We clean culverts, sumps and settling tanks for town works, and our crews still send people in with shovels and hoses. I want a tracked dredging robot with an auger head and a slurry pump, driven from the surface. The first ones have to be with two crews next season, about 60 a year after that, so worn parts must change on site with ordinary tools.

It should clear a 600 mm wide strip, drive at 15 m/min, cut 60 mm below its tracks and lift its mouth 250 mm off the floor, tilting at about 10 degrees a second. Packed grit needs 300 N·m at the auger at 75 rpm. Pump 100 m³/h of slurry against 20 m of head, let 30 mm stones through, and keep the pump tight at 3 bar. Allow for 40 kg of sludge and full hose hanging on the head. It works in 10 m of gritty water, IP68. The operator sees nothing from above, so give them light and a view ahead and astern. When they hit stop, everything stops and the head stays up.

It has to fit through an 800 mm gate, be under 1.9 m long without the trailing hoses, weigh under 450 kg, and hang roughly level on our four-leg slings (1 m legs). The crews' power packs stay: one section gives 14 MPa and 55 L/min, the other 16 MPa and 70 L/min, plus 24 V and 8 bar air, through 50 m of hose. Discharge goes to a 4 inch cam-and-groove coupling, A-A-59326. Our shop welds, machines and cuts plate; around us are foundries, forges, rubber and plastics moulders, platers, printing bureaus, electronics assemblers and hydraulics dealers.

The designer's answer:

**Sharing out the pack's oil**

The 16 MPa section goes to the pump alone. A 30 cm³ motor on 70 L/min runs at about 2,200 rpm, and 2,200 × 0.030 = 66 L/min. Its rated 55 N·m takes 55 × 2π / 30 = 11.5 MPa before losses, which leaves some 4 MPa for hoses and friction.

The other section feeds the auger with 30 L/min, each track with 7.5 and the lift with up to 7.5, so 52.5 of 55 L/min. After 50 m of hose and the valves I count on 9.7 MPa with cold oil, an estimate to be tested.

With the valves at the surface, four functions would need eight hoses through the tether. With the valves on board, one supply and one return do the work.

**The pump rides on the head**

A pump on the chassis would keep weight off the lift, but then the suction line must flex. A 100 mm hose bent through the lift's 40 degrees at three bores' radius needs 300 × 0.70 = 210 mm of arc, plus about 100 mm of cuff at each end. In place of some 150 mm of rigid duct, that takes the robot from 1,680 to about 1,940 mm, over the 1.9 m limit.

So the pump draws through a rigid steel duct, 110 mm wide inside, right behind the hood. It stands on a 12 mm shelf over that duct, whose wings carry its weight into the lift arms. The price is a head of about 140 kg, well forward.

The impeller is 190 mm across: 21.9 m/s at the rim, and about half of u²/g gives 24 m. At 100 m³/h, 20 m and a density of 1.2 the slurry takes 6.5 kW; the shaft gives 55 × 230 = 12.7 kW, so 52% efficiency is enough. Two vanes leave channels 44 mm deep. The impeller is cast 42CrMo4, hardened, and runs 1 mm over a replaceable wear plate.

**Driving the auger from its middle**

A motor at one end is simpler, but its 129 mm body would keep the mouth that far from a wall on that side. I put a bevel gearbox in the middle, above the suction port, where two flights of opposite hand deliver anyway. The motor stands upright on a pedestal, above the hood's roof.

A 160 cm³ orbital motor makes about 200 N·m at its 9.5 MPa relief. The 16:32 pair doubles that to 400 N·m at the auger, against 300 rated. For 75 rpm there the motor turns at 150 and takes 150 × 0.160 = 24 L/min, which leaves 6 of its 30 for leakage; a 200 cm³ motor would take all 30 and fall short. If one half jams, its 10 mm spring pin carries 400 / 0.030 = 13.3 kN in each shear plane, of the 35 that ISO 8752 gives it; an M6 bolt runs through it. A gear coupling takes up what the welded pedestal is out of line.

**A mouth that feeds itself**

The grille is 6 mm S355 with slots 32 mm wide. Behind it the floor rises at 22 degrees from a wear-steel lip, so driving forward pushes the bed up into the flights. Between the hood's sides the lip would scrape only 584 mm. So the sides end flush with the floor's underside, the floor is welded to them from above, and the lip runs on under them to 600. The hood's back is folded to a trough that follows the 200 mm flights at 7 to 12 mm.

The gearbox hangs over the port. The trough leaves 25 mm under it where it comes nearest and about 38 mm at the port's front edge, so a 30 mm stone must go in towards the front.

**Lifting without tipping**

One central cylinder would stand where the pump and its discharge are, so two go outside them. Each is 50/28 with a 95 mm stroke, and the ends of the stroke are the lift's stops, at −10 and +30 degrees. Pulling, the pair has 2,695 mm². The lever is shortest, 105 mm, with the head right down: 2,695 × 9.7 × 0.105 = 2.7 kN·m. Head and payload need under 0.8.

The robot tips over its idlers at about 1.3 kN·m, so balance sets the limit. Twin check valves hold the head, and 1.2 mm orifices in both lift lines set its speed. Both sit in the housing, where they can't help if a hose to the cylinders bursts. So each cylinder is bought with a hose-burst valve in its rod-side port, which carries the head. Lowering with 7.5 L/min drives 7.5 / 2 × 1,347 / 1,963 = 2.6 L/min out of each port; the valve is set to shut at 5.

**Tracks that slip before they stall**

Each 315 cm³ motor drives a nine-tooth sprocket. At 24 rpm that is 24 × 9 × 0.072 = 15.6 m/min. The rated 380 N·m on a 103 mm pitch radius pulls 3.7 kN a track, 7.4 in all, against a weight of 3.9 kN, so the tracks slip first. The mean ground pressure is 3,875 / (2 × 130 × 828) = 0.018 MPa; with so much weight forward it is higher under the idlers.

Each sprocket hangs outboard on its motor's own bearings, and with the belt off it comes out sideways past the end of the outer plate. Idler and rollers run in oil behind cassette seals, between a 12 mm and an 8 mm plate. A jack screw pushes the idler forward; its slots also let it run 30 mm back to free the belt.

**A dry box at 10 m**

Valves and electronics sit in one welded housing of 5 and 8 mm plate. Left at surface pressure, its 360 × 460 mm opening would put 0.1 × 360 × 460 = 16.6 kN on the lid at 10 m. A regulator instead keeps the air inside 0.2 bar over the water, so a leak blows outwards. A probe on the floor reports water.

**Making sixty a year**

- Most plate parts are laser-cut, and bent where they need it; the 20 mm sprockets are plasma-cut. This suits the volume, and a changed hole needs no new tool.
- Bores that must line up are reamed after welding, and the lid's seat is faced on the finished housing.
- Wheels, pins, shafts and bushes are turned.
- Gearbox housing, pump casing and pump column are sand-cast in iron, each round one core. This asks for draft, machining stock and a clear parting line.
- Motors, cylinders, belts, gears, bearings, seals, valves, lamps and cameras are bought.

**Hoses that follow the head**

The pump's feed, return and drain and the auger's two hoses cross the lift joint, so each has a free loop. The tether leaves astern on the centre line through a 220 mm bend restrictor, and a cable stocking takes the pull.

**Building and servicing it**

Chassis, housing and hood are welded and painted first. Then come wheels, motors and belts, then valves and lid. Gearbox, auger and pump are built into the head, which is pinned on last, before lamps and hoses. For work under the head, it is raised fully and let down on two loose steel props that come with each robot: 80 × 50 mm tube, 275 mm high, on feet 200 mm square. They stand under the trough, one on each side of the duct, and leave the lip free. The trough's bottom then lies about 7 degrees off level, and their tops are cut to that. On site the grille comes off by 15 bolts and the lip by five screws. The wear plate is reached by lifting out the pump's column.

**Checked against the brief**

- 600 mm strip: met in width, since grille, hood and lip are all 600 wide. The flights stop about 45 mm short of each side, so the lip's ends are to be tried in grit. The end bearings with their nipples stand 44 mm out, so a strip along walls depends on suction.
- 800 mm gate: met, 718 mm over camera and lamp.
- Under 1.9 m: met, about 1,680 mm with the head fully raised.
- Under 450 kg: I planned on 350, but the pieces add up to about 395. Met on that estimate, before ballast and the other parts still to come; to be weighed with them.
- 15 m/min: 15.6 by calculation; to be tested under load, since leakage in the motors must come out of the pack's spare 2.5 L/min.
- Cut and lift: met, 74 mm below and 284 mm above the floor at the lip.
- 10 degrees a second: to be tested with warm and cold oil.
- Auger, 300 N·m at 75 rpm: met by calculation, with up to about 400 N·m, and 6 L/min over for leakage; to be tested.
- 100 m³/h at 20 m: to be tested.
- 30 mm stones: to be tested. A flat stone that just fits a slot can still lodge in the pump.
- 3 bar, 10 m and IP68: to be tested.
- 40 kg on the head: met for the lift. With the head raised the robot tips forward on a slope of about 24 degrees, and sooner under water, where the housing floats its rear. Ballast must go on the rear, within the 450 − 395 = 55 kg that it shares with the other parts to come; its mass, the safe slope and the sling points are to be worked out.
- Level on the slings: expected within a degree without the ballast; with it, to be worked out and tested.
- Light and view: two lamps, and cameras ahead and astern; how far they reach in gritty water is to be tested.
- Stop: it drops the 24 V and the pack's contactor, so the pump stops, valves spring to neutral and check valves hold the head, or the hose-burst valves if a hose bursts; to be tested. A slow leak shuts no hose-burst valve and can still let the head sink, so nobody works under it without the props.
- Pack: met on flow by calculation; the pressure left after 50 m of hose is to be tested. Air: met on pressure, 8 bar against the 1.2 that the housing needs at 10 m. 24 V: missed as the pack gives it, since 7 A through 50 m of 2.5 mm² cable and back lose 7 × 0.7 = 4.9 V. The surface cabinet must send 28 V; its converter is still to be chosen. Discharge coupling: met, by a bought 4 inch adapter to A-A-59326 on the outlet.
- Site service: met for grille and lip. Impeller and wear plate need the pump's hoses undone and its column lifted out; to be tested. Missed for the flights, which are welded to their tubes and come out only with the gearbox. Bolted-on edges must take their wear; how they are split and screwed on, within the 7 mm that the trough leaves, is to be worked out.
- Two robots next season: not shown; delivery times for castings and bought parts must be asked for and set against the season's start.

Two hose problems stay open. The pump's feed hose bows up to about 1.16 m, which rules out low culverts. An elbow at its coupling must lower it; how far is to be worked out. Above about 5 degrees of lift the discharge hose meets the cylinder hoses, so it must be laid off to the left first. An elbow on the outlet must hold it there, or it chafes them; to be tried.

Not yet in the model that follows:

- Holding up release: ballast, outlet elbow, wear edges, feed elbow, the two props.

design.py (build123d, millimetres) builds the pieces and their assembly, and ends with product, the parts list, where each made piece names the folder of its shop programs. Part 1 of 5:

FILE: design.py
"""Tracked dredging robot, 600 mm class: auger head with slurry pump, on two hydraulic tracks."""

import math
from collections import namedtuple
from functools import cache

from build123d import *


def polar(r, angle):
    return r * math.cos(math.radians(angle)), r * math.sin(math.radians(angle))


def ahead(point, length, angle):
    return point[0] + polar(length, angle)[0], point[1] + polar(length, angle)[1]


def tan(angle):
    return math.tan(math.radians(angle))


def ring(pcd, count, first=0):
    return [polar(pcd / 2, first + 360 * k / count) for k in range(count)]


def row(pitch, count):
    return [pitch * (k - (count - 1) / 2) for k in range(count)]


def grid(pitch_x, pitch_y, count_x=2, count_y=2):
    return [(x, y) for x in row(pitch_x, count_x) for y in row(pitch_y, count_y)]


def level(z, way=1):
    """A face at height z that looks up, or down for way = -1."""
    return Plane((0, 0, z), (1, 0, 0), (0, 0, way))


def flank(x, way=1):
    """A face at x that looks right, or left for way = -1; its own x runs along y."""
    return Plane((x, 0, 0), (0, 1, 0), (way, 0, 0))


def slant(point, angle):
    """A face through (y, z) that runs across the robot and looks along that angle in the side view."""
    return Plane((0, *point), (1, 0, 0), (0, *polar(1, angle)))


# ---------------------------------------------------------------- threads, holes and fits
Thread = namedtuple("Thread", "d pitch core")
M3, M5, M6, M8 = Thread(3, 0.5, 2.5), Thread(5, 0.8, 4.2), Thread(6, 1, 5), Thread(8, 1.25, 6.8)
M10, M12, M16 = Thread(10, 1.5, 8.5), Thread(12, 1.75, 10.2), Thread(16, 2, 14)
M10F, M16F, M26F = Thread(10, 1, 9), Thread(16, 1.5, 14.5), Thread(26, 1.5, 24.5)
M30F, M36F = Thread(30, 1.5, 28.5), Thread(36, 2, 34)
G38, G12 = Thread(16.66, 1.337, 15), Thread(20.96, 1.814, 19)  # ISO 228 pipe threads
G34, G4 = Thread(26.44, 1.814, 24.5), Thread(113.03, 2.309, 110.1)
PORT_L, STUD_L = {G38: 13, G12: 15, G34: 17}, {G38: 12, G12: 14, G34: 16}  # ISO 1179 ports and stud ends
CLEAR = {M3: 3.4, M5: 5.5, M6: 6.6, M8: 9, M10: 11, M12: 13.5, M16: 17.5}
# Holes go into their face; size is a diameter or a Thread; kind: "through", "blind", "reamed" or "flat".
Holes = namedtuple("Holes", "face points size depth kind", defaults=["through"])
TAP_RUN_OUT = 3  # pitches of core hole under a blind thread
DRILL_POINT = 0.3  # length of a 118 degree point, as a part of the diameter
SLIP, RUN, PRESS, LEAD_IN = 0.05, 0.1, 0.05, 0.5
ARM_BUSH_GRIP, END_BUSH_GRIP, NECK_GRIP = 0.06, 0.08, 0.09  # a bush closes in by about half of its grip
SEAT_GRIP, SHAFT_GRIP = 0.016, 0.012  # pressed bearing rings: N7 in a housing, m5 on a shaft
SIDES = (-1, 1)  # left, right
SHEET, PLATE, THICK_PLATE = 5, 8, 12
BEND_R, WELD_LAND, DRAFT, CAST_FILLET = 6, 8, 2, 3
EDGE_BREAK = 0.3  # brushed onto cut edges that a hand meets, where the piece is too long for the tumbler
Bearing = namedtuple("Bearing", "bore outside width")
B6204, B7206, B30206, CONE_W, CUP_W = Bearing(20, 47, 14), Bearing(30, 62, 16), Bearing(30, 62, 17.25), 16, 14  # 30206 to ISO 355
# DIN 988 rings, picked to set the cross shaft's bearings, the pinion's mesh and the gap under the impeller
SHIM, PINION_SHIM, IMPELLER_SHIM = Bearing(50, 61.9, 0.5), Bearing(30.1, 42, 0.5), Bearing(25.1, 35, 0.5)
WHEEL_SEAL, AUGER_SEAL, PINION_SEAL, COLUMN_SEAL = Bearing(28, 47, 8), Bearing(30, 47, 10), Bearing(28, 65, 10), Bearing(38, 62, 7)
SEAL_GRIP = 0.2  # of a shaft seal's rubber coat, DIN 3760
O_CORD, O_GROOVE_W, O_GROOVE_DEPTH, O_SEAT_DEPTH = 3, 4.15, 2.5, 2.3
PLUG_L, PLUG_SINK = 8, 2  # taper plugs to DIN 906, sunk under the face
RELIEF_W = 2.65  # narrower than a washer, which must not drop into it
Key = namedtuple("Key", "width height seat length")
KEY, CROWN_KEY, KEY_RISE = Key(8, 7, 4, 28), Key(12, 8, 5, 70), 3.3  # DIN 6885 A on shafts of 25 and 40
HOSE_D, DRAIN_HOSE_D, MAIN_HOSE_D, RETURN_HOSE_D, AIR_HOSE_D = 18, 23, 28, 34, 6  # bores of 10, 16, 19, 25 and 4

# ---------------------------------------------------------------- chassis, from the idlers' axis
TRACK_X, TRACK_W, TRACK_PITCH, TRACK_LINKS = 235, 130, 72, 32  # rubber track 130 x 72 x 32
SPROCKET_TEETH, SPROCKET_T, TOOTH_TIP_R, TOOTH_ROOT_W, TOOTH_TIP_W = 9, 20, 112, 44, 20
WHEEL_R, CARCASS_T, TREAD_H, CORE_L, WINDOW_W, GUIDE_H = 95, 18, 12, 20, 23, 17
WHEELBASE = (TRACK_LINKS - SPROCKET_TEETH) * TRACK_PITCH / 2
PITCH_R = SPROCKET_TEETH * TRACK_PITCH / (2 * math.pi)
IDLER_Y, AXLE_Z = 466, WHEEL_R + CARCASS_T + TREAD_H
CHASSIS = Pos(0, IDLER_Y, AXLE_Z)
BEAM_H, WHEEL_W, IDLER_TRAVEL = 144, 84, (-10, 30)  # the idler goes forward to tension the track, back to take it off
WHEEL_SHIM = Bearing(13, 28, 2)  # the welded beam is so much wider than its wheels; a shim picked for each wheel fills the gap
AXLE_SINK = 0.5  # each end stops short in its spacer, so that the bolt clamps spacer and inner ring on the collar
AXLE_L, BEAM_GAP = WHEEL_W - 2 * AXLE_SINK, WHEEL_W + WHEEL_SHIM.width
BEAM_IN, BEAM_OUT = WHEEL_W / 2 + THICK_PLATE, WHEEL_W / 2 + WHEEL_SHIM.width + PLATE
ROLLER_D, RIM_W, HUB_D, HUB_W, AXLE_COLLAR_D = 100, 40, 62, 62, 26
ROLLER_FROM, ROLLER_PITCH, ROLLER_COUNT = 185, 155, 4
ROLLER_AT = [(ROLLER_FROM + k * ROLLER_PITCH, ROLLER_D / 2 - WHEEL_R) for k in range(ROLLER_COUNT)]
WHEEL_BEARING_Z = HUB_W / 2 - WHEEL_SEAL.width - LEAD_IN - B6204.width
SPACER_CORD, SPACER_SEAT_D, SPACER_SEAT_L = 1.5, 22.3, 2.2  # an O-ring seals each spacer on its axle
TUBE_W, TUBE_H, TUBE_WALL, TUBE_R, TUBE_Z, TUBE_Y = 80, 50, 4, 8, 38, (300, 650)
BEAM_WINDOW_AT, BEAM_WINDOW, SPANNER_WINDOW_AT, SPANNER_WINDOW = (475, 20), (230, 60), (208, 26), (64, 60)
OUTER_BEAM_END, BEARER_X, BEARER_FROM, BEARER_TO, BEARER_WINDOW = 706, 144, 255, 690, (260, 48)
FORK_T, FORK_H, FORK_W, BRIDGE_Y, JACK_Y, JACK_H, JACK_BOLT_L = 5, 50, 70, 108, 156, 50, 80
FORK_PLAY = 1  # between each arm and its spacer's disc, and over the spacer's neck in the jaw
JACK_RISE = 12  # fork and jack point at the idler's axle from over the first roller
JACK_SEAT = Holes(slant((THICK_PLATE, 0), 0), [(0, 0)], 12.5, 4, "flat")
JACK_TAP = Holes(slant((THICK_PLATE, 0), 0), [(0, 0)], M12, THICK_PLATE)
AXLE_TAP_DEPTH, OIL_WAY_D, OIL_WAY_ANGLE, WHEEL_BORE = 24, 8, 30, 41


def oil_way(rim_d):
    """A wheel is filled with oil through its tread, under a taper plug of its own."""
    face = Plane((*polar(rim_d / 2, OIL_WAY_ANGLE), 0), (0, 0, 1), (*polar(1, OIL_WAY_ANGLE), 0))
    return [Holes(face, [(0, 0)], M10F, PLUG_SINK + PLUG_L + 2, "blind"), Holes(face, [(0, 0)], OIL_WAY_D, (rim_d - WHEEL_BORE) / 2 + 1)]


ROLLER_OIL_WAY, IDLER_OIL_WAY = oil_way(ROLLER_D), oil_way(2 * WHEEL_R)
IDLER_HOLES = Holes(level(RIM_W / 2), ring(124, 6), 44, RIM_W + 1, "flat")
SAE_A_SPIGOT, SAE_A_BOLTS, SAE_A_FLANGE_W, SAE_A_FLANGE_T = 82.5, ring(106.4, 4, 45), 102, 14  # SAE J744 A spigot, four-bolt flange
TRAVEL_TAPS = Holes(flank(THICK_PLATE / 2), [(WHEELBASE + y, z) for y, z in SAE_A_BOLTS], M12, THICK_PLATE)
TRAVEL_SHAFT_D, TRAVEL_SHAFT_L, TRAVEL_KEY_W, TRAVEL_MOTOR_L, TRAVEL_PORTS = 32, 68, 10, 174, (-70, -106)
TRAVEL_SHAFT_TAP = Holes(level(TRAVEL_SHAFT_L), [(0, 0)], M8, 18, "blind")
DRIVE_HUB_FROM, DRIVE_HUB_TO, DRIVE_HUB_D, DRIVE_FLANGE_D, DRIVE_FLANGE_T, SPROCKET_PCD = -40, 15, 58, 110, 12, 88
SPRING_PIN_D, SPRING_PIN_BORE, END_WASHER_D, END_WASHER_T = 10, 6.5, 40, 6
DRIVE_HUB_TAPS = Holes(level(-SPROCKET_T / 2), ring(SPROCKET_PCD, 6, 30), M8, DRIVE_FLANGE_T)
DRIVE_HUB_PIN_HOLES = Holes(level(-SPROCKET_T / 2), ring(SPROCKET_PCD, 2), SPRING_PIN_D, DRIVE_FLANGE_T)
SPROCKET_HOLES = Holes(level(SPROCKET_T / 2), DRIVE_HUB_TAPS.points, CLEAR[M8], SPROCKET_T)
SPROCKET_PIN_HOLES = Holes(level(SPROCKET_T / 2), DRIVE_HUB_PIN_HOLES.points, SPRING_PIN_D, SPROCKET_T)
END_WASHER_HOLE = Holes(level(END_WASHER_T), [(0, 0)], CLEAR[M8], END_WASHER_T)

# ---------------------------------------------------------------- valve housing, from the lift pivot
PIVOT_Y, PIVOT_Z = 535, 350
HOUSING = Pos(0, PIVOT_Y, PIVOT_Z)
INSIDE_X = 180
OUTSIDE_X = INSIDE_X + PLATE
NOSE, SLOPE, UNDERCUT, TOP_Z = (26, 106), 46, 30, 235
FLOOR_Z, REAR_Y = -75, 625
SHELL_PATH = [(NOSE[0] + (TOP_Z - NOSE[1]) / tan(SLOPE), TOP_Z), NOSE,
              (NOSE[0] + (NOSE[1] - FLOOR_Z) * tan(UNDERCUT), FLOOR_Z), (REAR_Y, FLOOR_Z), (REAR_Y, TOP_Z)]
SLOPE_FACE, CHIN_FACE, REAR_FACE = slant(NOSE, 90 + SLOPE), slant(NOSE, 180 + UNDERCUT), slant((REAR_Y, 0), 0)
SLOPE_L = math.dist(*SHELL_PATH[:2])
TUBE_D, FEED_TUBE_D, BULKHEAD_IN, FITTING_L = 10, 18, 40, 55
Union = namedtuple("Union", "tube shank hose")  # ISO 8434-1, light series
L10, L18, L22, L28 = Union(TUBE_D, 20, HOSE_D), Union(FEED_TUBE_D, M26F.d, DRAIN_HOSE_D), Union(22, 30, MAIN_HOSE_D), Union(28, M36F.d, RETURN_HOSE_D)
L18_MAIN = L18._replace(hose=MAIN_HOSE_D)
BULKHEADS = {
    "pump return": (SLOPE_FACE, (-111, 75)), "pump drain": (SLOPE_FACE, (-72, 150)),
    "auger A": (CHIN_FACE, (-140, -45)), "auger B": (CHIN_FACE, (-146, -150)),
    "lift A": (CHIN_FACE, (140, -45)), "lift B": (CHIN_FACE, (146, -100)),
    "left A": (REAR_FACE, (-108, 10)), "left B": (REAR_FACE, (-72, 10)),
    "right A": (REAR_FACE, (72, 10)), "right B": (REAR_FACE, (108, 10)),
    "supply": (REAR_FACE, (-28, -90)), "return": (REAR_FACE, (28, -127)), "drain": (REAR_FACE, (-76, -118)),
}
UNIONS = {name: L10 for name in BULKHEADS} | {"pump return": L22, "supply": L18_MAIN, "return": L28, "drain": L18}
# each M16 port is a boss that is welded in all round and then tapped; a bonded seal lies on its face
BOSS_D, BOSS_H, BOSS_PILOT_D, BONDED_SEAL = 30, 8, 24, Bearing(16.7, 24, 1.5)
BOSS_TAP, BOSS_HOLE_D = Holes(level(BOSS_H), [(0, 0)], M16F, BOSS_H + SHEET), BOSS_PILOT_D + 0.4
LAMP_PORT = Holes(SLOPE_FACE, [(154, 115)], BOSS_HOLE_D, SHEET)  # inboard, clear of the side's seam and with room for a spanner
REAR_PORTS = Holes(REAR_FACE, [(-55, -180), (115, -165)], BOSS_HOLE_D, SHEET)  # control cable's socket, air regulator
BILGE_PORT = Holes(level(FLOOR_Z, -1), [(0, 70 - REAR_Y)], BOSS_HOLE_D, SHEET)
LEAK_PROBE_AT, LEAK_PROBE_SIZE = (160, REAR_Y - 25, FLOOR_Z + SHEET), (14, 20, 6)
STUD_AT, STUD_D, CHEEK_R = (48, 175), 40, 30
SPACER_AT, SPACER_D = (75, 20), 25
POST_X, POST_R, POST_HEEL = 210, 28, 50
PIVOT_D, PIN_D, PIN_HEAD_T, PIN_HEAD_D, PIN_THREAD_L = 20, 25, 8, 35, 27
PIN_HEAD_AF = 30  # a spanner holds the pin by two flats while its lock nut is turned
ARM_PIN_LEAD_IN, LUG_PIN_LEAD_IN = 0.3, 1  # the arm pin's narrow shoulder keeps its face for the washer
PIVOT_HOLE = Holes(flank(PLATE / 2), [(0, 0)], PIVOT_D, PLATE, "reamed")
SIDE_PORT = Holes(flank(PLATE / 2), [(290, 195)], BOSS_HOLE_D, PLATE)  # lamp gland left, test plug right
LID_Y, LID_W, LID_L, LID_T, LID_R, OPENING_L = 390, 416, 526, 6, 15, 460
FLANGE_T, FLANGE_STOCK = 10, 2
EAR_HOLES, EAR_R, FACED_W = grid(452, 200), 16, LID_W + 2  # four ears outside the walls hold the welded housing on the mill, and stay
GASKET_CORD, GASKET_LOOP, GASKET_GROOVE_W, GASKET_GROOVE_DEPTH = 4, (373, 476, 12), 5.2, 3  # width, length, corner radius
LID_Z = TOP_Z + FLANGE_T
LID_BOLT_X, LID_BOLT_Y = 394, 500
LID_BOLTS = grid(LID_BOLT_X, LID_BOLT_Y / 4, 2, 5) + grid(LID_BOLT_X / 3, LID_BOLT_Y)
FLANGE_TAPS = Holes(level(FLANGE_T), LID_BOLTS, M8, FLANGE_T)
DOME_TAP = Holes(level(LID_T), [(-152, -70)], M16F, LID_T)
DOME_STEM, DOME_RING_D = 18, 31  # an O-ring 25 x 3 lies in the dome camera's foot, and a nut locks its stem under the lid
# four sling legs of equal length hold the robot level: two on the cheeks' eyes, two on the lugs
LIFTING_EYE_AT, LIFTING_LUG_AT, LIFTING_LUG_OUT, LIFTING_LUG_ROOT, LIFTING_R, LIFTING_HOLE_D = (10, 222), (390, 260), 56, (30, 110), 24, 20
# the tether leaves astern on the centre line, behind the tracks, through a bend restrictor on a bracket that spans the housing
TETHER_REACH, TETHER_Z, TETHER_D, GROMMET_WALL = 240, 120, 74, 6
BRACKET_T, BRACKET_R, BRACKET_H, BRACKET_SPLAY, BRACKET_KNEE, BRACKET_LAP = 6, 8, 120, 27, 220, 50
BRACKET_HALF = [(OUTSIDE_X - BRACKET_KNEE * tan(BRACKET_SPLAY), 0), (OUTSIDE_X, -BRACKET_KNEE), (OUTSIDE_X, -TETHER_REACH - BRACKET_LAP)]
BRACKET_PATH = [(-y, z) for y, z in BRACKET_HALF[::-1]] + BRACKET_HALF
GROMMET_L, GROMMET_ROOT_D, GROMMET_FLANGE_W, GROMMET_FLANGE_T, GROMMET_BOLTS = 220, 96, 112, 12, grid(88, 88)
TETHER_HOLE_D = TETHER_D + 2 * GROMMET_WALL
LANYARD_HOLES = [Holes(slant((s * OUTSIDE_X, -BRACKET_KNEE), 90 + s * (90 + BRACKET_SPLAY)), [(-35, s * 45)], 14, BRACKET_T) for s in SIDES]
TAB_W, TAB_L, TAB_HOLE = 36, 30, 12
TAB_TAP = Holes(level(PLATE), [(TAB_HOLE, 0)], M8, PLATE)

# lamps and cameras
LAMP_X, LAMP_AT, LAMP_TILT = 277, (145, 254), (8, -7)
LAMP_D, LAMP_BODY_D, LAMP_GLASS_D, LAMP_FACE, LAMP_BACK, LED_PCD = 144, 108, 96, 60, 30, 60
SHELF_Z, SHELF_FROM, SHELF_TO, SHELF_OUT = 170, 120, 240, 340
YOKE_T, YOKE_R, YOKE_W, YOKE_GAP, YOKE_BOLTS = 4, 5, 36, 114, grid(50, 0, 2, 1)
YOKE_H = LAMP_AT[1] - SHELF_Z
CAMERA_X, CAMERA_Y, CAMERA_Z, CAMERA_YAW = -316, 165, 372, 22
CAMERA_D, CAMERA_FACE, CAMERA_BACK, CAMERA_FOOT = 78, 62, 50, 48
CAMERA_POST_Y, CAMERA_POST_W, CAMERA_POST_FOOT, CAMERA_POST_R = 240, 44, 62, 12
CAMERA_POST_BOLTS = [(x, -47) for x in row(22, 2)]
SHELF_X = (OUTSIDE_X + SHELF_OUT) / 2
SHELF_TAPS = {s: Holes(level(0), [(s * (LAMP_X - SHELF_X) + x, LAMP_AT[0] - SHELF_FROM) for x, _ in YOKE_BOLTS], M8, PLATE) for s in SIDES}
POST_TAPS = Holes(level(0), [(CAMERA_X + SHELF_X + x, CAMERA_POST_Y + y - SHELF_FROM) for x, y in CAMERA_POST_BOLTS], M8, PLATE)
MAST_AT, MAST_D, MAST_L, STERN_CAMERA_D, STERN_CAMERA_RISE, STERN_CAMERA_DIP = (221, 225), 16, 162, 60, 44, 15
MAST_TAPS = [Holes(face, [(0, 0)], M8, 16, "blind") for face in (level(0, -1), level(MAST_L))]

# manifold, from the middle of its valve face; four stations to ISO 4401-03
MANIFOLD_Y, MANIFOLD_L, MANIFOLD_W, MANIFOLD_H, RAIL_W, RAIL_L = 365, 280, 80, 80, 30, 100
MANIFOLD_Z = FLOOR_Z + SHEET + THICK_PLATE + MANIFOLD_H
STATIONS = dict(zip(("lift", "auger", "left", "right"), row(64, 4)))
ORIFICE_D, ORIFICE_L = 1.2, 2  # in both of the lift's fittings
NG6_SCREWS = [(-21.5, -15.5), (19, -16.25), (19, 16.25), (-21.5, 15.5)]
NG6_A, NG6_B, NG6_P, NG6_T, NG6_D = (-8.8, 0), (8.7, 0), (0, -10.4), (0, 10.4), 6  # clockwise on the face: P, A, T, B
PORT_DEPTH, SIDE_WAY_D, FEED_WAY_D, GALLERY_D, GALLERY_SLANT = 16, 8, 14, 15, 10
GALLERY_P, GALLERY_T = (-11, 62), (9, 42)  # across, below the face
SUPPLY_PORT_Y, MANIFOLD_BOLT_Y = 108, 258
FEEDS = {"supply": (-1, SUPPLY_PORT_Y, GALLERY_P), "return": (1, SUPPLY_PORT_Y, GALLERY_T)}  # side, y, gallery
MANIFOLD_BOLTS = grid(60, MANIFOLD_BOLT_Y)
RAIL_TAPS = Holes(level(THICK_PLATE), grid(60, 0, 2, 1), M8, THICK_PLATE)
VALVE_H, MODULE_H, PLUG_X, PLUG_Z = 50, 40, 62, 78


def manifold_holes():
    """Galleries, valve ports and side ports of the manifold, large holes first."""
    at = lambda spots: [(x, y + station) for station in STATIONS.values() for x, y in spots]
    holes = []
    for way in SIDES:
        end = Plane((0, way * MANIFOLD_L / 2, 0), (1, 0, 0), (0, way, 0))
        mouths = [(x, way * below) for x, below in (GALLERY_P, GALLERY_T)]
        holes += [Holes(end, mouths, GALLERY_D, MANIFOLD_L / 2 + 2, "blind"), Holes(end, mouths, G38, PORT_L[G38], "blind")]
    for way, y, (across, below) in FEEDS.values():
        side, feed = flank(way * MANIFOLD_W / 2, way), [(y, -way * below)]
        holes += [Holes(side, feed, G12, PORT_L[G12], "blind"), Holes(side, feed, FEED_WAY_D, MANIFOLD_W / 2 - way * across, "blind")]
    for way in SIDES:
        side, ports = flank(way * MANIFOLD_W / 2, way), [(y, -way * PORT_DEPTH) for y in STATIONS.values()]
        holes += [Holes(side, ports, G38, PORT_L[G38], "blind"), Holes(side, ports, SIDE_WAY_D, MANIFOLD_W / 2 - NG6_B[0] + 1, "blind")]
    holes.append(Holes(level(0), at([NG6_A, NG6_B]), NG6_D, PORT_DEPTH + 1, "blind"))
    for spot, (across, below), way in ((NG6_P, GALLERY_P, 1), (NG6_T, GALLERY_T, -1)):
        holes.append(Holes(Plane.XY.rotated((0, way * GALLERY_SLANT, 0)).offset(1), at([spot]), NG6_D, below - 4, "blind"))
    return holes + [Holes(level(0), at(NG6_SCREWS), M5, 11, "blind"), Holes(level(0), MANIFOLD_BOLTS, CLEAR[M8], MANIFOLD_H)]


# board and its tray
TRAY_Z, TRAY_W, TRAY_L, TRAY_T, TRAY_TAB_Y = 190, 352, 110, 2, 70
BOARD_W, BOARD_L, BOARD_T, BOARD_HOLE_D, STANDOFF_D, STANDOFF_L = 170, 100, 1.6, 3.2, 4.2, 10
BOARD_SCREWS = grid(160, 90) + grid(48, 90)
TRAY_BOLTS = grid(2 * (INSIDE_X - TAB_HOLE), TRAY_TAB_Y)
STANDOFF_HOLES = Holes(level(TRAY_T), BOARD_SCREWS, STANDOFF_D, TRAY_T)
HEADER_PITCH, HEADER_DEPTH, HEADER_Z, HEADER_PEG_D, HEADER_PEG_IN = 4.2, 13.9, 6, 3, 6.6  # Mini-Fit Jr headers, with their mouths on the board's edges
HEADERS = {  # the way it looks, its place along that edge, its ways: no plug fits a smaller header, and only the lamps' are alike
    "front coils": (-90, 0, 10), "rear coils": (90, 0, 12), "left lamp": (-90, -64, 2), "right lamp": (-90, 64, 2),
    "control": (90, 58, 8), "rear camera": (180, 0, 6), "leak probe": (0, 0, 4)}

# ---------------------------------------------------------------- head, from the auger's axis
AUGER_Y, AUGER_Z, LIFTED = 125, 214, 6
LIFT_RANGE = (-10, 30)  # from level
HEAD = Pos(0, AUGER_Y, AUGER_Z) * Rot(-LIFTED, 0, 0)
HEAD_W = 600
HOOD_X = HEAD_W / 2 - PLATE
GRILLE_T, GRILLE_R, GRILLE_CORNER_R, GRILLE_NOSE, GRILLE_LEAN = 6, 6, 8, (-123, -28), 15
UPPER_L, LOWER_L = 200, 141
SLOT_W, SLOT_PITCH, SLOT_COUNT, SLOT_START, SLOT_BAR, UPPER_SLOT_L, LOWER_SLOT_L = 32, 42.5, 13, 17, 10, 72, 93
UPPER_FACE, LOWER_FACE = slant(GRILLE_NOSE, 180 - GRILLE_LEAN), slant(GRILLE_NOSE, 180 + GRILLE_LEAN)
BOLT_X, TOP_BOLT, UPPER_BOLT, LOWER_BOLT, FOOT_BOLT = row(110, 6), 189, 82, -45, -121
TOP_BOLT_X = BOLT_X[:3] + BOLT_X[4:]  # five in the top row: the place right of the middle is left free
SIDE_BOLT_X = [s * (HOOD_X - TAB_HOLE) for s in SIDES]
UPPER_BOLTS = [(x, TOP_BOLT) for x in TOP_BOLT_X] + [(x, UPPER_BOLT) for x in SIDE_BOLT_X]
LOWER_BOLTS = [(x, FOOT_BOLT) for x in BOLT_X] + [(x, LOWER_BOLT) for x in SIDE_BOLT_X]
TOP_RAIL_W, FOOT_TAB_W = 28, 28
TOP_RAIL_TAPS = Holes(level(PLATE), [(x, TOP_BOLT - UPPER_L) for x in TOP_BOLT_X], M8, PLATE)
FOOT_TAB_TAP = Holes(level(PLATE), [(0, 0)], M8, PLATE)
ROOF_Z, ROOF_END, BACK_Y, ROOF_SLOPE, TROUGH_STEP = 135, 55, 107, 60, 34  # inside faces
ROOF_TOP, BACK_OUT = ROOF_Z + SHEET, BACK_Y + SHEET


def behind_grille(z, depth=GRILLE_T):
    """The point (y, z) that lies so deep behind the grille's front."""
    return GRILLE_NOSE[0] + abs(z - GRILLE_NOSE[1]) * tan(GRILLE_LEAN) + depth / polar(1, GRILLE_LEAN)[0], z


def on_trough(face, along, out=0):
    """The point (y, z) on a face of the trough, 0 being the hood's back: so far up from where the flights come nearest, and so far outside it."""
    return ahead(polar(BACK_Y + out, -face * TROUGH_STEP), along, 90 - face * TROUGH_STEP)


# Under the auger's axis the back is folded to a trough that follows the flights at 7 to 12. Its last face laps the floor,
# which rises from the grille's foot as a ramp, and so leads the bed up into the flights over the whole width
RAMP, FLOOR_END, FLOOR_LAP, PORT_LINTEL = 90 - 2 * TROUGH_STEP, -54, 15, 20
TROUGH_HALF = BACK_Y * tan(TROUGH_STEP / 2)
TROUGH = [on_trough(face, TROUGH_HALF) for face in (1, 2)]
HOOD_PATH = [(behind_grille(ROOF_TOP, GRILLE_T + PLATE)[0], ROOF_Z), (ROOF_END, ROOF_Z), (BACK_Y, ROOF_Z - (BACK_Y - ROOF_END) * tan(ROOF_SLOPE)),
             *TROUGH, on_trough(2, FLOOR_END - FLOOR_LAP)]
FLOOR_FACE, FLOOR_SKEW = slant(on_trough(2, 0, SHEET), 90 + RAMP), polar(1, RAMP - GRILLE_LEAN)[0]
FLOOR_FRONT = (LOWER_FACE.to_local_coords(FLOOR_FACE.origin).Z + GRILLE_T) / FLOOR_SKEW
FOOT_TAB_DROP = FLOOR_FACE.to_local_coords(LOWER_FACE.from_local_coords((0, FOOT_BOLT, -GRILLE_T - PLATE))).Z / FLOOR_SKEW
LIP_W, LIP_SCREWS, CSK_D = 54, grid(110, 0, 5, 1), 18
LIP_Y = FLOOR_FRONT + LIP_W / 2
LIP_HOLES = Holes(level(PLATE), LIP_SCREWS, CLEAR[M8], PLATE)
FLOOR_TAPS = Holes(level(0), [(x, LIP_Y) for x, _ in LIP_SCREWS], M8, PLATE)
PEDESTAL_W, PEDESTAL_L, PEDESTAL_R, PEDESTAL_TOP, BEAD_R = 140, 100, 7, 240, 6
# the pedestal's foot is open at both sides and at the rear, so that sand washes out of it; the bleed plug is reached from the side
SIDE_SCUPPER, REAR_SCUPPER, SCUPPER_R = (56, 56), (90, 30), 9  # width, height
MOTOR_PLATE_W, MOTOR_SPIGOT_D, MOTOR_BOLTS, MOTOR_FLANGE_T = 92, 44.4, grid(72, 72), 8
MOTOR_Z, MOTOR_D, MOTOR_NECK_D, MOTOR_L, MOTOR_PORTS = PEDESTAL_TOP + PLATE, 106, 84, 129, grid(36, 0, 2, 1)
PEDESTAL_TAPS = Holes(level(PLATE), MOTOR_BOLTS, M8, PLATE)
LOOP_Y, LOOP_D, LOOP_R = 68, 8, 14
LOOP_HALF = [(40, 0), (40, 40), (74, 54), (52, 134)]
LOOP_HOLES = Holes(level(PLATE), [(s * LOOP_HALF[0][0], LOOP_Y) for s in SIDES], LOOP_D + 0.2, PLATE)

# lift arms and cylinders
ARM_X, ARM_EYE_R, ARM_KNEE, ARM_KNEE_R, TRACK_ROOM = 196, 30, (245, 178), 30, 12
ARM_ROOT, LUG_ROOT = (50, -24), (8, 0)  # welded from so far down the roof's slope to that height on the hood's back
BUSH_D, BUSH_FLANGE_D, BUSH_PLAY = 25, 36, 0.8
HEAD_PIVOT = tuple((HEAD.inverse() * HOUSING).position)[1:]
ARM_HOLE = Holes(flank(THICK_PLATE / 2), [HEAD_PIVOT], BUSH_D, THICK_PLATE, "reamed")
NEAREST_IDLER = tuple((Pos(0, *HEAD_PIVOT) * Rot(LIFT_RANGE[0], 0, 0) * HOUSING.inverse() * CHASSIS * Pos(0, IDLER_TRAVEL[0], 0)).position)[1:]
CYLINDER_X, EYE_AT, EYE_W, EYE_D, STUD_GAP, LUG_T, LUG_GAP, LUG_R = 250, (101, 135), 30, 44, 31, 10, 34, 24
LUG_HOLE = Holes(flank(LUG_T / 2), [(0, 0)], PIN_D, LUG_T, "reamed")
BARREL_D, BORE_D, ROD_D, BARREL_FROM, BARREL_TO, PISTON_L = 60, 50, 28, 36, 270, 30
STROKE_IN, STROKE_OUT, CYLINDER_PORTS, CYLINDER_BOSS = 61.8, 33.2, (85, 238), 46  # the ends of the stroke are the lift's stops
REAR_EYE, FRONT_EYE = (HOUSING * Pos(0, *STUD_AT)).position, (HEAD * Pos(0, *EYE_AT)).position
CYLINDER_L = (FRONT_EYE - REAR_EYE).length

# auger
AUGER_TUBE_D, AUGER_SHAFT_D, AUGER_FROM, AUGER_TO, AUGER_PIN_L = 55, 30, 84, 285, 60
AUGER_PIN_X, AUGER_PIN_ANGLE = (137, 265), 50
FLIGHT_D, FLIGHT_PITCH, FLIGHT_T, FLIGHT_WRAP, FLIGHT_FROM = 200, 150, 10, 300, 118
FLIGHT_RAKE = 30  # both ends are swept back so far at the rim: no corner stands free, and a stone rides off
STUB_FROM, STUB_TO, CROSS_SHAFT_X = 235, 322, 160
END_D, END_L, END_FLANGE_D, END_BUSH_D, END_BUSH_L, END_PCD = 50, 32, 90, 38, 32, 70
END_FLOAT = 2  # the housings are set in line with the auger before their bolts are tightened
END_HOLES = Holes(level(PLATE), ring(END_PCD, 4, 45), M8.d + END_FLOAT, PLATE)
HOOD_SIDE_TAPS = Holes(flank(PLATE / 2), END_HOLES.points, M8, PLATE)


def cross_holes(d, heights):
    """Spring pin holes through a shaft that lies along z."""
    return Holes(Plane((d / 2, 0, 0), (0, 0, 1), (1, 0, 0)), [(z, 0) for z in heights], SPRING_PIN_D, d)


TUBE_PIN_HOLES = cross_holes(AUGER_TUBE_D, [x - AUGER_FROM for x in AUGER_PIN_X])
STUB_PIN_HOLE = cross_holes(AUGER_SHAFT_D, [AUGER_PIN_X[1] - STUB_FROM])
SHAFT_PIN_HOLES = cross_holes(AUGER_SHAFT_D, [s * AUGER_PIN_X[0] for s in SIDES])

# bevel gearbox
GEARBOX_D, GEARBOX_X, GEARBOX_BORE, NECK_Y, CAST_STOCK = 162, 52, 134, 44, 2.5
MODULE, PINION_TEETH, CROWN_TEETH, GEAR_FACE, BACKLASH = 4, 16, 32, 24, 0.2
BEARING_X, COLLAR_X, COLLAR_D, CROWN_SEAT_D, CROWN_HUB_D = 42, 34, 46, 40, 60
CROWN_KEY_X = (COLLAR_X - BEARING_X) / 2
COVER_T, COVER_HUB_D, COVER_HUB_X, COVER_NOSE_X, COVER_PCD = 8, 76, 72, 82, 148
COVER_HOLES = Holes(level(COVER_T), ring(COVER_PCD, 6), CLEAR[M6], COVER_T)
COVER_TAPS = [Holes(flank(s * GEARBOX_X, s), COVER_HOLES.points, M6, 14, "blind") for s in SIDES]
OIL_DRAIN_TAP = Holes(slant(polar(GEARBOX_D / 2 + 1, -90), -90), [(0, 0)], M16F, 16)
COMPENSATOR_D, COMPENSATOR_H, COMPENSATOR_STEM, COMPENSATOR_NECK = 64, 29, 13, 3
COMPENSATOR_ANGLE, COMPENSATOR_RISE = 30, 12  # it lies under the roof's slope
COMPENSATOR_TAP = Holes(slant(polar(GEARBOX_D / 2 + 1, COMPENSATOR_ANGLE), COMPENSATOR_ANGLE), [(0, -COMPENSATOR_RISE)], M16F, 20)
SPARE_TAPS = [Holes(slant(polar(GEARBOX_D / 2 + 1, angle), angle), grid(88, 0, 2, 1), M6, 8, "blind") for angle in (136, 195)]  # four spare mounting holes in the front
SPARE_CSK_D = 13
# the pinion stands in its gland on two tapered bearings, back to back, with a spacer between the cones
PINION_BEARING_Z, PINION_SPACER_D, PINION_SPACER_L = 70, 38, 32.5
PINION_NUT_Z = PINION_BEARING_Z + 2 * CONE_W + PINION_SPACER_L
SPLINES, SPLINE_ROOT_D, SPLINE_D, SPLINE_W, SPLINE_Z, PINION_TOP = 6, 21, 25, 5, 164, 200  # ISO 14, 6 x 21 x 25
GLAND_D, GLAND_HEAD_D, GLAND_WAY_D, GLAND_Z, GLAND_RING_Z, GLAND_TOP = 72, 76, 54, 72, 111, 162
GLAND_FLANGE, GLAND_FLANGE_R, GLAND_FLANGE_T, GLAND_SCREWS = (100, 52), 39, 16, grid(84, 36)
NECK_TAPS = Holes(level(ROOF_Z), GLAND_SCREWS, M8, 16, "blind")
GLAND_HOLES = Holes(level(ROOF_TOP + GLAND_FLANGE_T), GLAND_SCREWS, CLEAR[M8], GLAND_FLANGE_T)
FILLER_Z, FILLER_W, FILLER_H, FILLER_T, FILLER_R, FILLER_D, RIB_W, RIB_H, RIB_PITCH = 96, 88, 58, 6, 8, 12, 3, 3, 17
FILLER_SCREWS = grid(72, 44)
FILLER_FACE = slant((-NECK_Y, FILLER_Z), 180)
FILLER_TAPS = Holes(FILLER_FACE, FILLER_SCREWS, M6, 12, "blind")
FILLER_RISE, PORT_RING_D, DRAIN_RING_D = 2, 22, 16  # seats of O-rings 16 x 3 and 10 x 3
FILLER_WAY = Holes(FILLER_FACE, [(0, FILLER_RISE)], FILLER_D, NECK_Y - 30)
FILLER_SEAT = Holes(FILLER_FACE, FILLER_WAY.points, PORT_RING_D, O_SEAT_DEPTH, "flat")
FILLER_HOLES = Holes(level(FILLER_T), FILLER_SCREWS, CLEAR[M6], FILLER_T)
GLAND_WAY = Holes(slant((-GLAND_D / 2, FILLER_Z + FILLER_RISE), 180), [(0, 0)], FILLER_D, 12)
# Oil is poured in at the filler, and then pumped in by the charging valve until it runs clear from the bleed, just under the pinion's seal;
# with the bleed plugged, 25 mL more bring the compensator to half stroke
CHARGING_STEM, BLEED_D = 6, 6
CHARGING_TAP = Holes(flank(GEARBOX_X), [(0, FILLER_Z + FILLER_RISE)], M10F, PLUG_L, "blind")
CHARGING_WAY = CHARGING_TAP._replace(size=BLEED_D, depth=GEARBOX_X - GLAND_D / 2 + 1, kind="through")
GLAND_CHARGING_WAY = Holes(flank(GLAND_D / 2), CHARGING_TAP.points, OIL_WAY_D, GLAND_WAY.depth)
BLEED_TAP = Holes(flank(GLAND_FLANGE[0] / 2), [(0, ROOF_TOP + GLAND_FLANGE_T / 2)], M10F, PLUG_L + 2, "blind")
BLEED_WAY = BLEED_TAP._replace(size=BLEED_D, depth=(GLAND_FLANGE[0] - B30206.outside) / 2 + 1, kind="through")
SLEEVE_D, SLEEVE_L, SLEEVE_GAP, MOTOR_SHAFT_D, MOTOR_SHAFT_L, MOTOR_KEY_L = 40, 70, 10, 25, 45, 32
GEAR_COUPLING_D, GEAR_COUPLING_HUB_D, GEAR_COUPLING_L = 69, 42, 80
SET_SCREW_Z = 54
SLEEVE_TAP = Holes(Plane((-SLEEVE_D / 2, 0, SET_SCREW_Z), (0, 0, 1), (-1, 0, 0)), [(0, 0)], M6, 10)
KEY_FROM_END = 17  # middle of the key on a shaft's end

# ---------------------------------------------------------------- slurry pump, from the middle of its casing
PUMP_Y, PUMP_Z = 295, 95
PUMP = HEAD * Pos(0, PUMP_Y, PUMP_Z)
VOLUTE_AT, VOLUTE_R, VOLUTE_H, CASING_WALL = (0, 14), 158, 55, 8
OUTLET_AT, OUTLET_D, OUTLET_Z, THROAT_AT, THROAT_D, SOCKET_D, SOCKET_L = (-112, -133), 124, 56, (-104, -6), 102, 100, 20
NECK_H, NECK_BORE, NECK_THREAD_L, CAMLOCK_D, CAMLOCK_H = 26, 88, 20, 119.6, 66  # A-A-59326, 4 inch
NECK_SCREW_L, DOG_D, DOG_L = 12, 4, 3  # two dog points lock the neck in its socket
SOCKET_FACES = [Plane((*ahead(OUTLET_AT, OUTLET_D / 2 - 1, angle), OUTLET_Z - SOCKET_L / 2), (0, 0, 1), (*polar(1, angle), 0)) for angle in (150, 330)]
SOCKET_TAPS = [Holes(face, [(0, 0)], M6, (OUTLET_D - SOCKET_D) / 2) for face in SOCKET_FACES]
CASING_TOP, CASING_BOTTOM, TOP_BOSS_R, BOTTOM_BOSS_R, COLUMN_SPIGOT_D = 68, -66, 106, 100, 194
EYE_BORE, WEAR_SEAT_Z, WEAR_PLATE_D = 100, -40, 192
COLUMN_BOLTS, COLUMN_LUG_R, COLUMN_LUG_TOP = ring(222, 4, -10), 13, 108
CASING_TAPS = Holes(level(CASING_TOP), COLUMN_BOLTS, M10, 12, "blind")
COLUMN_SPOT_FACES = Holes(level(COLUMN_LUG_TOP + CAST_STOCK), COLUMN_BOLTS, 2 * COLUMN_LUG_R, CAST_STOCK, "flat")
COLUMN_HOLES = Holes(level(COLUMN_LUG_TOP), COLUMN_BOLTS, CLEAR[M10], COLUMN_LUG_TOP - CASING_TOP)
PUMP_FEET = grid(152, 80)
FOOT_TAPS = Holes(level(CASING_BOTTOM, -1), PUMP_FEET, M10, 16, "blind")
WEAR_SCREWS = grid(150, 0, 2, 1)
WEAR_TAPS = Holes(level(WEAR_SEAT_Z), WEAR_SCREWS, M8, 14, "blind")
WEAR_HOLES = Holes(level(PLATE), WEAR_SCREWS, CLEAR[M8], PLATE)
IMPELLER_D, VANE_COUNT, VANE_T, VANE_GAP, SHROUD_Z, SHROUD_T = 190, 2, 14, 1, 13, 10
VANE_ARC = [(42, 0), (64, -60), (92, -120)]  # radius and angle, swept back
IMPELLER_HUB_D, IMPELLER_HUB_FROM, IMPELLER_HUB_TO = 56, SHROUD_Z + END_WASHER_T, 50  # its end washer lies flush, and leaves the eye free
VANE_TIP_Z = WEAR_SEAT_Z + PLATE + VANE_GAP
COLUMN_FOOT, COLUMN_FLANGE_T, COLUMN_TOP, COLUMN_TOP_R = 54, 12, 285, 52
COLUMN_DOME = [(88, 80), (85, 108), (70, 140), (56, 156)]
OIL_ROOM_D, COLUMN_CORE_D, LOWER_BEARING_Z, UPPER_BEARING_Z, PUMP_SPIGOT_D = 100, 54, 108, 180, 63
OIL_ROOM = [(75, 81), (73, 108), (59, 136), (44, 136), (42, 98)]  # round the lower bearing's boss
COLUMN_RELIEF_D, COLUMN_RELIEF = 78, (148, 172)  # cored out between the bearing seats; the full wall above them feeds the upper one from the riser
# the mechanical seal's head turns in the slurry, whose pressure shuts its faces and holds its seat on the shoulder
SEAL_SEAT, SEAL_HEAD, SHAFT_COLLAR_T = Bearing(35, 50, 9), Bearing(35, 55, 28.5), 11
SEAL_HOUSING_D, SEAL_HOUSING_T, SEAL_CUP_D, SEAL_CUP_L, SEAL_ROOM_D = 140, 10, 84, 38, 64
SEAL_SEAT_Z = IMPELLER_HUB_TO + SEAL_HEAD.width - COLUMN_FOOT
SEAL_HOLES = Holes(level(-SEAL_HOUSING_T, -1), ring(122, 4, 45), CLEAR[M6], SEAL_HOUSING_T)
SEAL_TAPS = Holes(level(COLUMN_FOOT, -1), SEAL_HOLES.points, M6, 12, "blind")
PUMP_MOTOR_TAPS = Holes(level(COLUMN_TOP), ring(86, 4, 45), M8, 18, "blind")
MOTOR_RING_D, MOTOR_SEAT_D, PUMP_SPIGOT_L = 69, 71, 8
OIL_TAP = Holes(slant((COLUMN_TOP_R + 3, 226), 0), [(0, 0)], M16F, 25)  # fills the bearings' room, over the lip seal
SEAL_OIL_TAP = Holes(slant((78, 123), 25), [(0, 0)], M16F, 14)  # fills the seal's room, and shows water in it
PUMP_SHAFT_TOP, PUMP_MOTOR_FLANGE_T = COLUMN_TOP - MOTOR_SHAFT_L - 2, 10
KNEE_Z, MOTOR_LEAN, MOTOR_TWIST, BLOCK_FROM = 75, 15, -30, 42  # the motor's head leans to the right
BLOCK_W, BLOCK_L, BLOCK_H, BLOCK_R = 84, 70, 55, 8
MOTOR_HEAD = Pos(0, 0, KNEE_Z) * Rot(0, MOTOR_LEAN, 0) * Rot(0, 0, MOTOR_TWIST) * Pos(0, 0, BLOCK_FROM)
BLOCK = PUMP * Pos(0, 0, COLUMN_TOP) * MOTOR_HEAD
BLOCK_SCREWS, FEED_AT, DRAIN_AT, GAUGE_Z, RETURN_AT = grid(64, 50), (20, 4), (-20, 4), 24, (-14, -24)
GAUGE_FACE = Plane((BLOCK_W / 2, FEED_AT[1], GAUGE_Z), (0, 1, 0), (1, 0, 0))
BLOCK_HOLES = [Holes(level(BLOCK_H), [FEED_AT], 14, BLOCK_H), Holes(level(BLOCK_H), [DRAIN_AT], 8, BLOCK_H),
               Holes(level(BLOCK_H), [FEED_AT], G34, PORT_L[G34], "blind"), Holes(level(BLOCK_H), [DRAIN_AT], G38, PORT_L[G38], "blind"),
               Holes(level(BLOCK_H), BLOCK_SCREWS, CLEAR[M8], BLOCK_H), Holes(level(BLOCK_H), BLOCK_SCREWS, 14, 9, "flat")]
BLOCK_SEATS = [Holes(level(0, -1), [(x, -y)], d, O_SEAT_DEPTH, "flat") for (x, y), d in ((FEED_AT, PORT_RING_D), (DRAIN_AT, DRAIN_RING_D))]
GAUGE_HOLE = Holes(GAUGE_FACE, [(0, 0)], G38, PORT_L[G38], "blind")
RATING_PLATE_AT, RATING_PLATE = (12, 14), (34, 26, 0.8)
COUPLER_L, CHECK_VALVE_L, DRAIN_VALVE_L, CHECK_VALVE_OFF = 180, 106, 50, 24
ELBOW_R, ELBOW_LEG, ELBOW_TUBE_D = {G38: 18, G34: 24}, {G38: 32, G34: 34}, {G38: 12, G34: 22}
TEE_H, TEE_BRANCH_X, TEE_BRANCH_Z, RETURN_ELBOW = 75, 16, 50, (50, 90, G34)
SHORT_ELBOW, REAR_ELBOW_SIZES, FRONT_ELBOW_SIZES = (44, 90), [(95, 75), (68, 75)], [(68, 45), (44, 45)]  # rise and angle; left, right

# suction duct between hood and pump
DUCT_W, DUCT_SLOPE, DUCT_KNEE_Y, PUMP_SHELF_T, PUMP_SHELF_W = 110, 2, PUMP_Y - 25, THICK_PLATE, 200  # its mouth lies in the bottom of the trough
PUMP_SHELF_WING, WING_KNEE_X = (30, 90), TRACK_X - TRACK_W / 2 - TRACK_ROOM  # its depth in front of the track and at the pump
DUCT_TOP, DUCT_END = PUMP_Z + CASING_BOTTOM - PUMP_SHELF_T, PUMP_Y + EYE_BORE / 2
DUCT_START = ahead(on_trough(2, FLOOR_END, SHEET), SHEET * tan(RAMP - DUCT_SLOPE), DUCT_SLOPE)  # a vee for the weld to the floor's edge
DUCT_KNEE_Z = DUCT_START[1] + (DUCT_KNEE_Y - DUCT_START[0]) * tan(DUCT_SLOPE)
DUCT_PATH = [DUCT_START, (DUCT_KNEE_Y, DUCT_KNEE_Z), (DUCT_END, DUCT_KNEE_Z + DUCT_END - DUCT_KNEE_Y), (DUCT_END, DUCT_TOP)]


# ================================================================ features that many pieces share
UP, DOWN = (Align.CENTER, Align.CENTER, Align.MIN), (Align.CENTER, Align.CENTER, Align.MAX)


def step(d, z0, z1, at=(0, 0), mode=Mode.ADD):
    """A round step along z."""
    with Locations((*at, z0)):
        Cylinder(d / 2, z1 - z0, align=UP, mode=mode)


def bore(d, z0, z1, at=(0, 0)):
    step(d, z0, z1, at, Mode.SUBTRACT)


def groove(d0, d1, z0, width):
    """A ring-shaped recess between two diameters."""
    revolve(half_section((d0 / 2, z0), (d1 / 2, z0), (d1 / 2, z0 + width), (d0 / 2, z0 + width)), Axis.Z, mode=Mode.SUBTRACT)


def o_ring_groove(d, middle):
    groove(d - 2 * O_GROOVE_DEPTH, d + 1, middle - O_GROOVE_W / 2, O_GROOVE_W)


def thread_relief(thread, z0):
    groove(thread.d - 1.5 * thread.pitch, thread.d + 1, z0, RELIEF_W)


def lead_in(part, *rims, size=LEAD_IN):
    """Chamfers the round edges about z that are given as (diameter, z)."""
    circles = [e for e in part.edges().filter_by(GeomType.CIRCLE) if math.hypot(e.arc_center.X, e.arc_center.Y) < 0.001]
    chamfer([e for e in circles for d, z in rims if abs(2 * e.radius - d) < 0.001 and abs(e.arc_center.Z - z) < 0.001], size)


def break_edges(part, t):
    """Chamfers the square cut edges along both faces of a sheet or wall so thick."""
    normals = {}
    for face in part.faces():
        for edge in face.edges():
            normals.setdefault(edge, []).append(face.normal_at(edge @ 0.5))
    chamfer([edge for edge, sides in normals.items() if abs(sides[0].dot(sides[-1])) < 0.001 and abs(edge.length - t) > 0.001], EDGE_BREAK)


def drill(*tables):
    for face, points, size, depth, kind in tables:
        with Locations(face), Locations(*points):
            tapped = isinstance(size, Thread)
            Cylinder((size.d if tapped else size) / 2, depth, align=DOWN, mode=Mode.SUBTRACT)
            if kind == "blind":
                r, floor = (size.core / 2, depth + TAP_RUN_OUT * size.pitch) if tapped else (size / 2, depth)
                Cylinder(r, floor, align=DOWN, mode=Mode.SUBTRACT)
                with Locations((0, 0, -floor)):
                    Cone(0, r, 2 * r * DRILL_POINT, align=DOWN, mode=Mode.SUBTRACT)


def countersink(holes, d=CSK_D):
    with Locations(holes.face), Locations(*holes.points):
        Cone(holes.size / 2, d / 2, (d - holes.size) / 2, align=DOWN, mode=Mode.SUBTRACT)


def key_seat(shaft_d, middle, key=KEY):
    """Closed keyseat on the +x side of a shaft."""
    with BuildSketch(Plane((shaft_d / 2 - key.seat, 0, middle), (0, 0, 1), (1, 0, 0))) as seat:
        SlotOverall(key.length, key.width)
    extrude(seat.sketch, key.height, mode=Mode.SUBTRACT)


def keyway(bore_d, z0, z1, width=KEY.width):
    with Locations((0, 0, z0)):
        Box(bore_d / 2 + KEY_RISE, width, z1 - z0, align=(Align.MIN, Align.CENTER, Align.MIN), mode=Mode.SUBTRACT)


def outline(*corners):
    """A polygon in the XY plane; a third number rounds that corner."""
    area = sum(a[0] * b[1] - a[1] * b[0] for a, b in zip(corners, corners[1:] + corners[:1]))
    with BuildSketch() as sketch:
        Polygon(*[c[:2] for c in (corners if area > 0 else corners[::-1])], align=None)
        for corner in corners:
            if len(corner) > 2:
                fillet(sketch.vertices().sort_by_distance(corner[:2])[0], corner[2])
    return sketch.sketch


def half_section(*corners):
    return Plane.XZ * outline(*corners)


def around(*circles):
    """The outline that runs anticlockwise round circles (y, z, r): r = 0 is a corner, r < 0 a hollow."""
    spans = []
    for a, b in zip(circles, circles[1:] + circles[:1]):
        way = math.degrees(math.atan2(b[1] - a[1], b[0] - a[0]) - math.asin((b[2] - a[2]) / math.dist(a[:2], b[:2])))
        spans.append((ahead(a, a[2], way - 90), ahead(b, b[2], way - 90), polar(1, way)))
    with BuildSketch() as sketch:
        with BuildLine():
            for (start, end, way), following in zip(spans, spans[1:] + spans[:1]):
                Line(start, end)
                if math.dist(end, following[0]) > 0.001:
                    TangentArc(end, following[0], tangent=way)
        make_face()
    return sketch.sketch


def beside(path, distance):
    """The path that runs so far to the left of this one."""
    ways = [math.degrees(math.atan2(b[1] - a[1], b[0] - a[0])) for a, b in zip(path, path[1:])]
    turns = [(a, (b - a + 180) % 360 - 180) for a, b in zip(ways[:1] + ways, ways + ways[-1:])]
    return [ahead(p, distance / polar(1, turn / 2)[0], way + turn / 2 + 90) for p, (way, turn) in zip(path, turns)]


def folded(path, t, r, width):
    """Sheet bent about x: one face follows the path (y, z), and the metal lies to its left."""
    far, near_side, far_side = beside(path, t), [path[0]], []
    for a, b, c, f in zip(path, path[1:], path[2:], far[1:]):
        left = (b[0] - a[0]) * (c[1] - b[1]) > (b[1] - a[1]) * (c[0] - b[0])
        near_side.append((*b, r + t * left))
        far_side.append((*f, r + t * (not left)))
    extrude(Plane.YZ * outline(*near_side, path[-1], far[-1], *far_side[::-1], far[0]), width / 2, both=True)


def upright(sketch, t):
    """A plate that stands along the robot: the sketch is its side view."""
    extrude(Plane.YZ * sketch, t / 2, both=True)


# ================================================================ chassis and running gear
def beam_plate(inner, brushed):
    """The inner plate runs on to the travel motor; the outer one ends before the overhung sprocket."""
    t = THICK_PLATE if inner else PLATE
    with BuildPart() as plate:
        with BuildSketch(mode=Mode.PRIVATE) as side:
            if inner:
                with Locations((WHEELBASE / 2, 0)):
                    SlotCenterToCenter(WHEELBASE, BEAM_H)
                with Locations((WHEELBASE, 0)):
                    Circle(SAE_A_SPIGOT / 2 + 0.2, mode=Mode.SUBTRACT)
                    Rectangle(BEAM_H, TRAVEL_SHAFT_D + 6, align=(Align.MIN, Align.CENTER), mode=Mode.SUBTRACT)  # the motor's shaft slides in from the rear
            else:
                add(around((0, 0, BEAM_H / 2), *[(OUTER_BEAM_END - 12, s * (BEAM_H / 2 - 12), 12) for s in SIDES]))
            with Locations(*[(y, TUBE_Z) for y in TUBE_Y]):
                RectangleRounded(TUBE_W + 0.4, TUBE_H + 0.4, TUBE_R, mode=Mode.SUBTRACT)
            with Locations(BEAM_WINDOW_AT):  # lets mud out
                SlotOverall(*BEAM_WINDOW, mode=Mode.SUBTRACT)
            with Locations(*ROLLER_AT):
                Circle(CLEAR[M12] / 2, mode=Mode.SUBTRACT)
            with Locations((sum(IDLER_TRAVEL) / 2, 0)):
                SlotCenterToCenter(IDLER_TRAVEL[1] - IDLER_TRAVEL[0], CLEAR[M12], mode=Mode.SUBTRACT)
            with Locations(SPANNER_WINDOW_AT):  # for the jack bolt and its nut
                RectangleRounded(*SPANNER_WINDOW, 10, mode=Mode.SUBTRACT)
        upright(side.sketch, t)
        if brushed:
            break_edges(plate, t)
        if inner:
            drill(TRAVEL_TAPS)
    return plate.part


def make_inner_beam_plate(brushed=True):
    return beam_plate(inner=True, brushed=brushed)


def make_outer_beam_plate(brushed=True):
    return beam_plate(inner=False, brushed=brushed)


def make_cross_tube(brushed=True):
    with BuildPart() as tube:
        with BuildSketch(Plane.YZ):
            RectangleRounded(TUBE_W, TUBE_H, TUBE_R)
            RectangleRounded(TUBE_W - 2 * TUBE_WALL, TUBE_H - 2 * TUBE_WALL, TUBE_R - TUBE_WALL, mode=Mode.SUBTRACT)
        extrude(amount=TRACK_X + BEAM_OUT, both=True)
        if brushed:
            break_edges(tube, TUBE_WALL)
    return tube.part


def make_bearer():
    height = PIVOT_Z + FLOOR_Z - (AXLE_Z + TUBE_Z + TUBE_H / 2)
    with BuildPart() as bearer:
        with BuildSketch(Plane.YZ):
            Rectangle(BEARER_TO - BEARER_FROM, height, align=(Align.CENTER, Align.MIN))
            with Locations((0, height / 2)):
                SlotOverall(*BEARER_WINDOW, mode=Mode.SUBTRACT)
        extrude(amount=PLATE / 2, both=True)
    return bearer.part


def make_jack_plate():
    with BuildPart() as plate:
        with Locations((-WHEEL_W / 2, 0, 0)):
            Box(BEAM_GAP, THICK_PLATE, JACK_H, align=(Align.MIN, Align.MIN, Align.CENTER))
        drill(JACK_TAP)
    return plate.part


def make_fork_arm():
    """Pushes the idler forward by the neck of its spacer, with an open jaw."""
    with BuildPart() as arm:
        with BuildSketch(Plane.YZ):
            with Locations(((BRIDGE_Y + THICK_PLATE - B6204.bore) / 2, 0)):
                RectangleRounded(BRIDGE_Y + THICK_PLATE + B6204.bore, FORK_H, 3)
            with Locations(((WHEEL_SEAL.bore + RUN - FORK_H) / 2, 0)):
                SlotOverall(FORK_H, WHEEL_SEAL.bore + FORK_PLAY, mode=Mode.SUBTRACT)
        extrude(amount=FORK_T / 2, both=True)
    return arm.part


def make_fork_bridge():
    with BuildPart() as bridge:
        Box(FORK_W, THICK_PLATE, FORK_H - 10, align=(Align.CENTER, Align.MIN, Align.CENTER))
        drill(JACK_SEAT)
    return bridge.part


def wheel(rim_d, *holes):
    """The rim runs between the track's guide lugs and bridges its windows; the hub holds two 6204 bearings in oil, behind two seals."""
    end, seat, seat_d = HUB_W / 2, WHEEL_BEARING_Z, B6204.outside - SEAT_GRIP
    with BuildPart() as part:
        step(HUB_D, -end, end)
        step(rim_d, -RIM_W / 2, RIM_W / 2)
        bore(WHEEL_BORE, -end, end)
        bore(seat_d, seat, end)
        bore(seat_d, -end, -seat)
        lead_in(part, (rim_d, RIM_W / 2), (rim_d, -RIM_W / 2), size=2)
        lead_in(part, *[(d, s * end) for d in (HUB_D, seat_d) for s in SIDES])
        drill(*holes)
    return part.part


def make_roller():
    return wheel(ROLLER_D, *ROLLER_OIL_WAY)


def make_idler():
    return wheel(2 * WHEEL_R, IDLER_HOLES, *IDLER_OIL_WAY)


def make_axle():
    end, collar = AXLE_L / 2, WHEEL_BEARING_Z
    with BuildPart() as axle:
        step(B6204.bore, -end, end)
        step(AXLE_COLLAR_D, -collar, collar)
        lead_in(axle, (B6204.bore, end), (B6204.bore, -end))
        drill(*[Holes(level(s * end, s), [(0, 0)], M12, AXLE_TAP_DEPTH, "blind") for s in SIDES])
    return axle.part


SPACER_Z = WHEEL_BEARING_Z + B6204.width
SPACER_L, SPACER_DISC = WHEEL_W / 2 - SPACER_Z, (HUB_W / 2 + 1 - SPACER_Z, FORK_W / 2 - FORK_PLAY - SPACER_Z)


def make_roller_spacer():
    """Bears on the bearing's inner ring and carries the seal's sleeve; its disc keeps stones and rags off the seal. The idlers have the same."""
    with BuildPart() as part:
        step(WHEEL_SEAL.bore, 0, SPACER_L)
        step(HUB_D - 7, *SPACER_DISC)
        bore(B6204.bore + RUN, 0, SPACER_L)
        bore(SPACER_SEAT_D, 0, SPACER_SEAT_L)
        lead_in(part, (WHEEL_SEAL.bore, 0), (B6204.bore + RUN, SPACER_L), (HUB_D - 7, SPACER_DISC[1]))
    return part.part
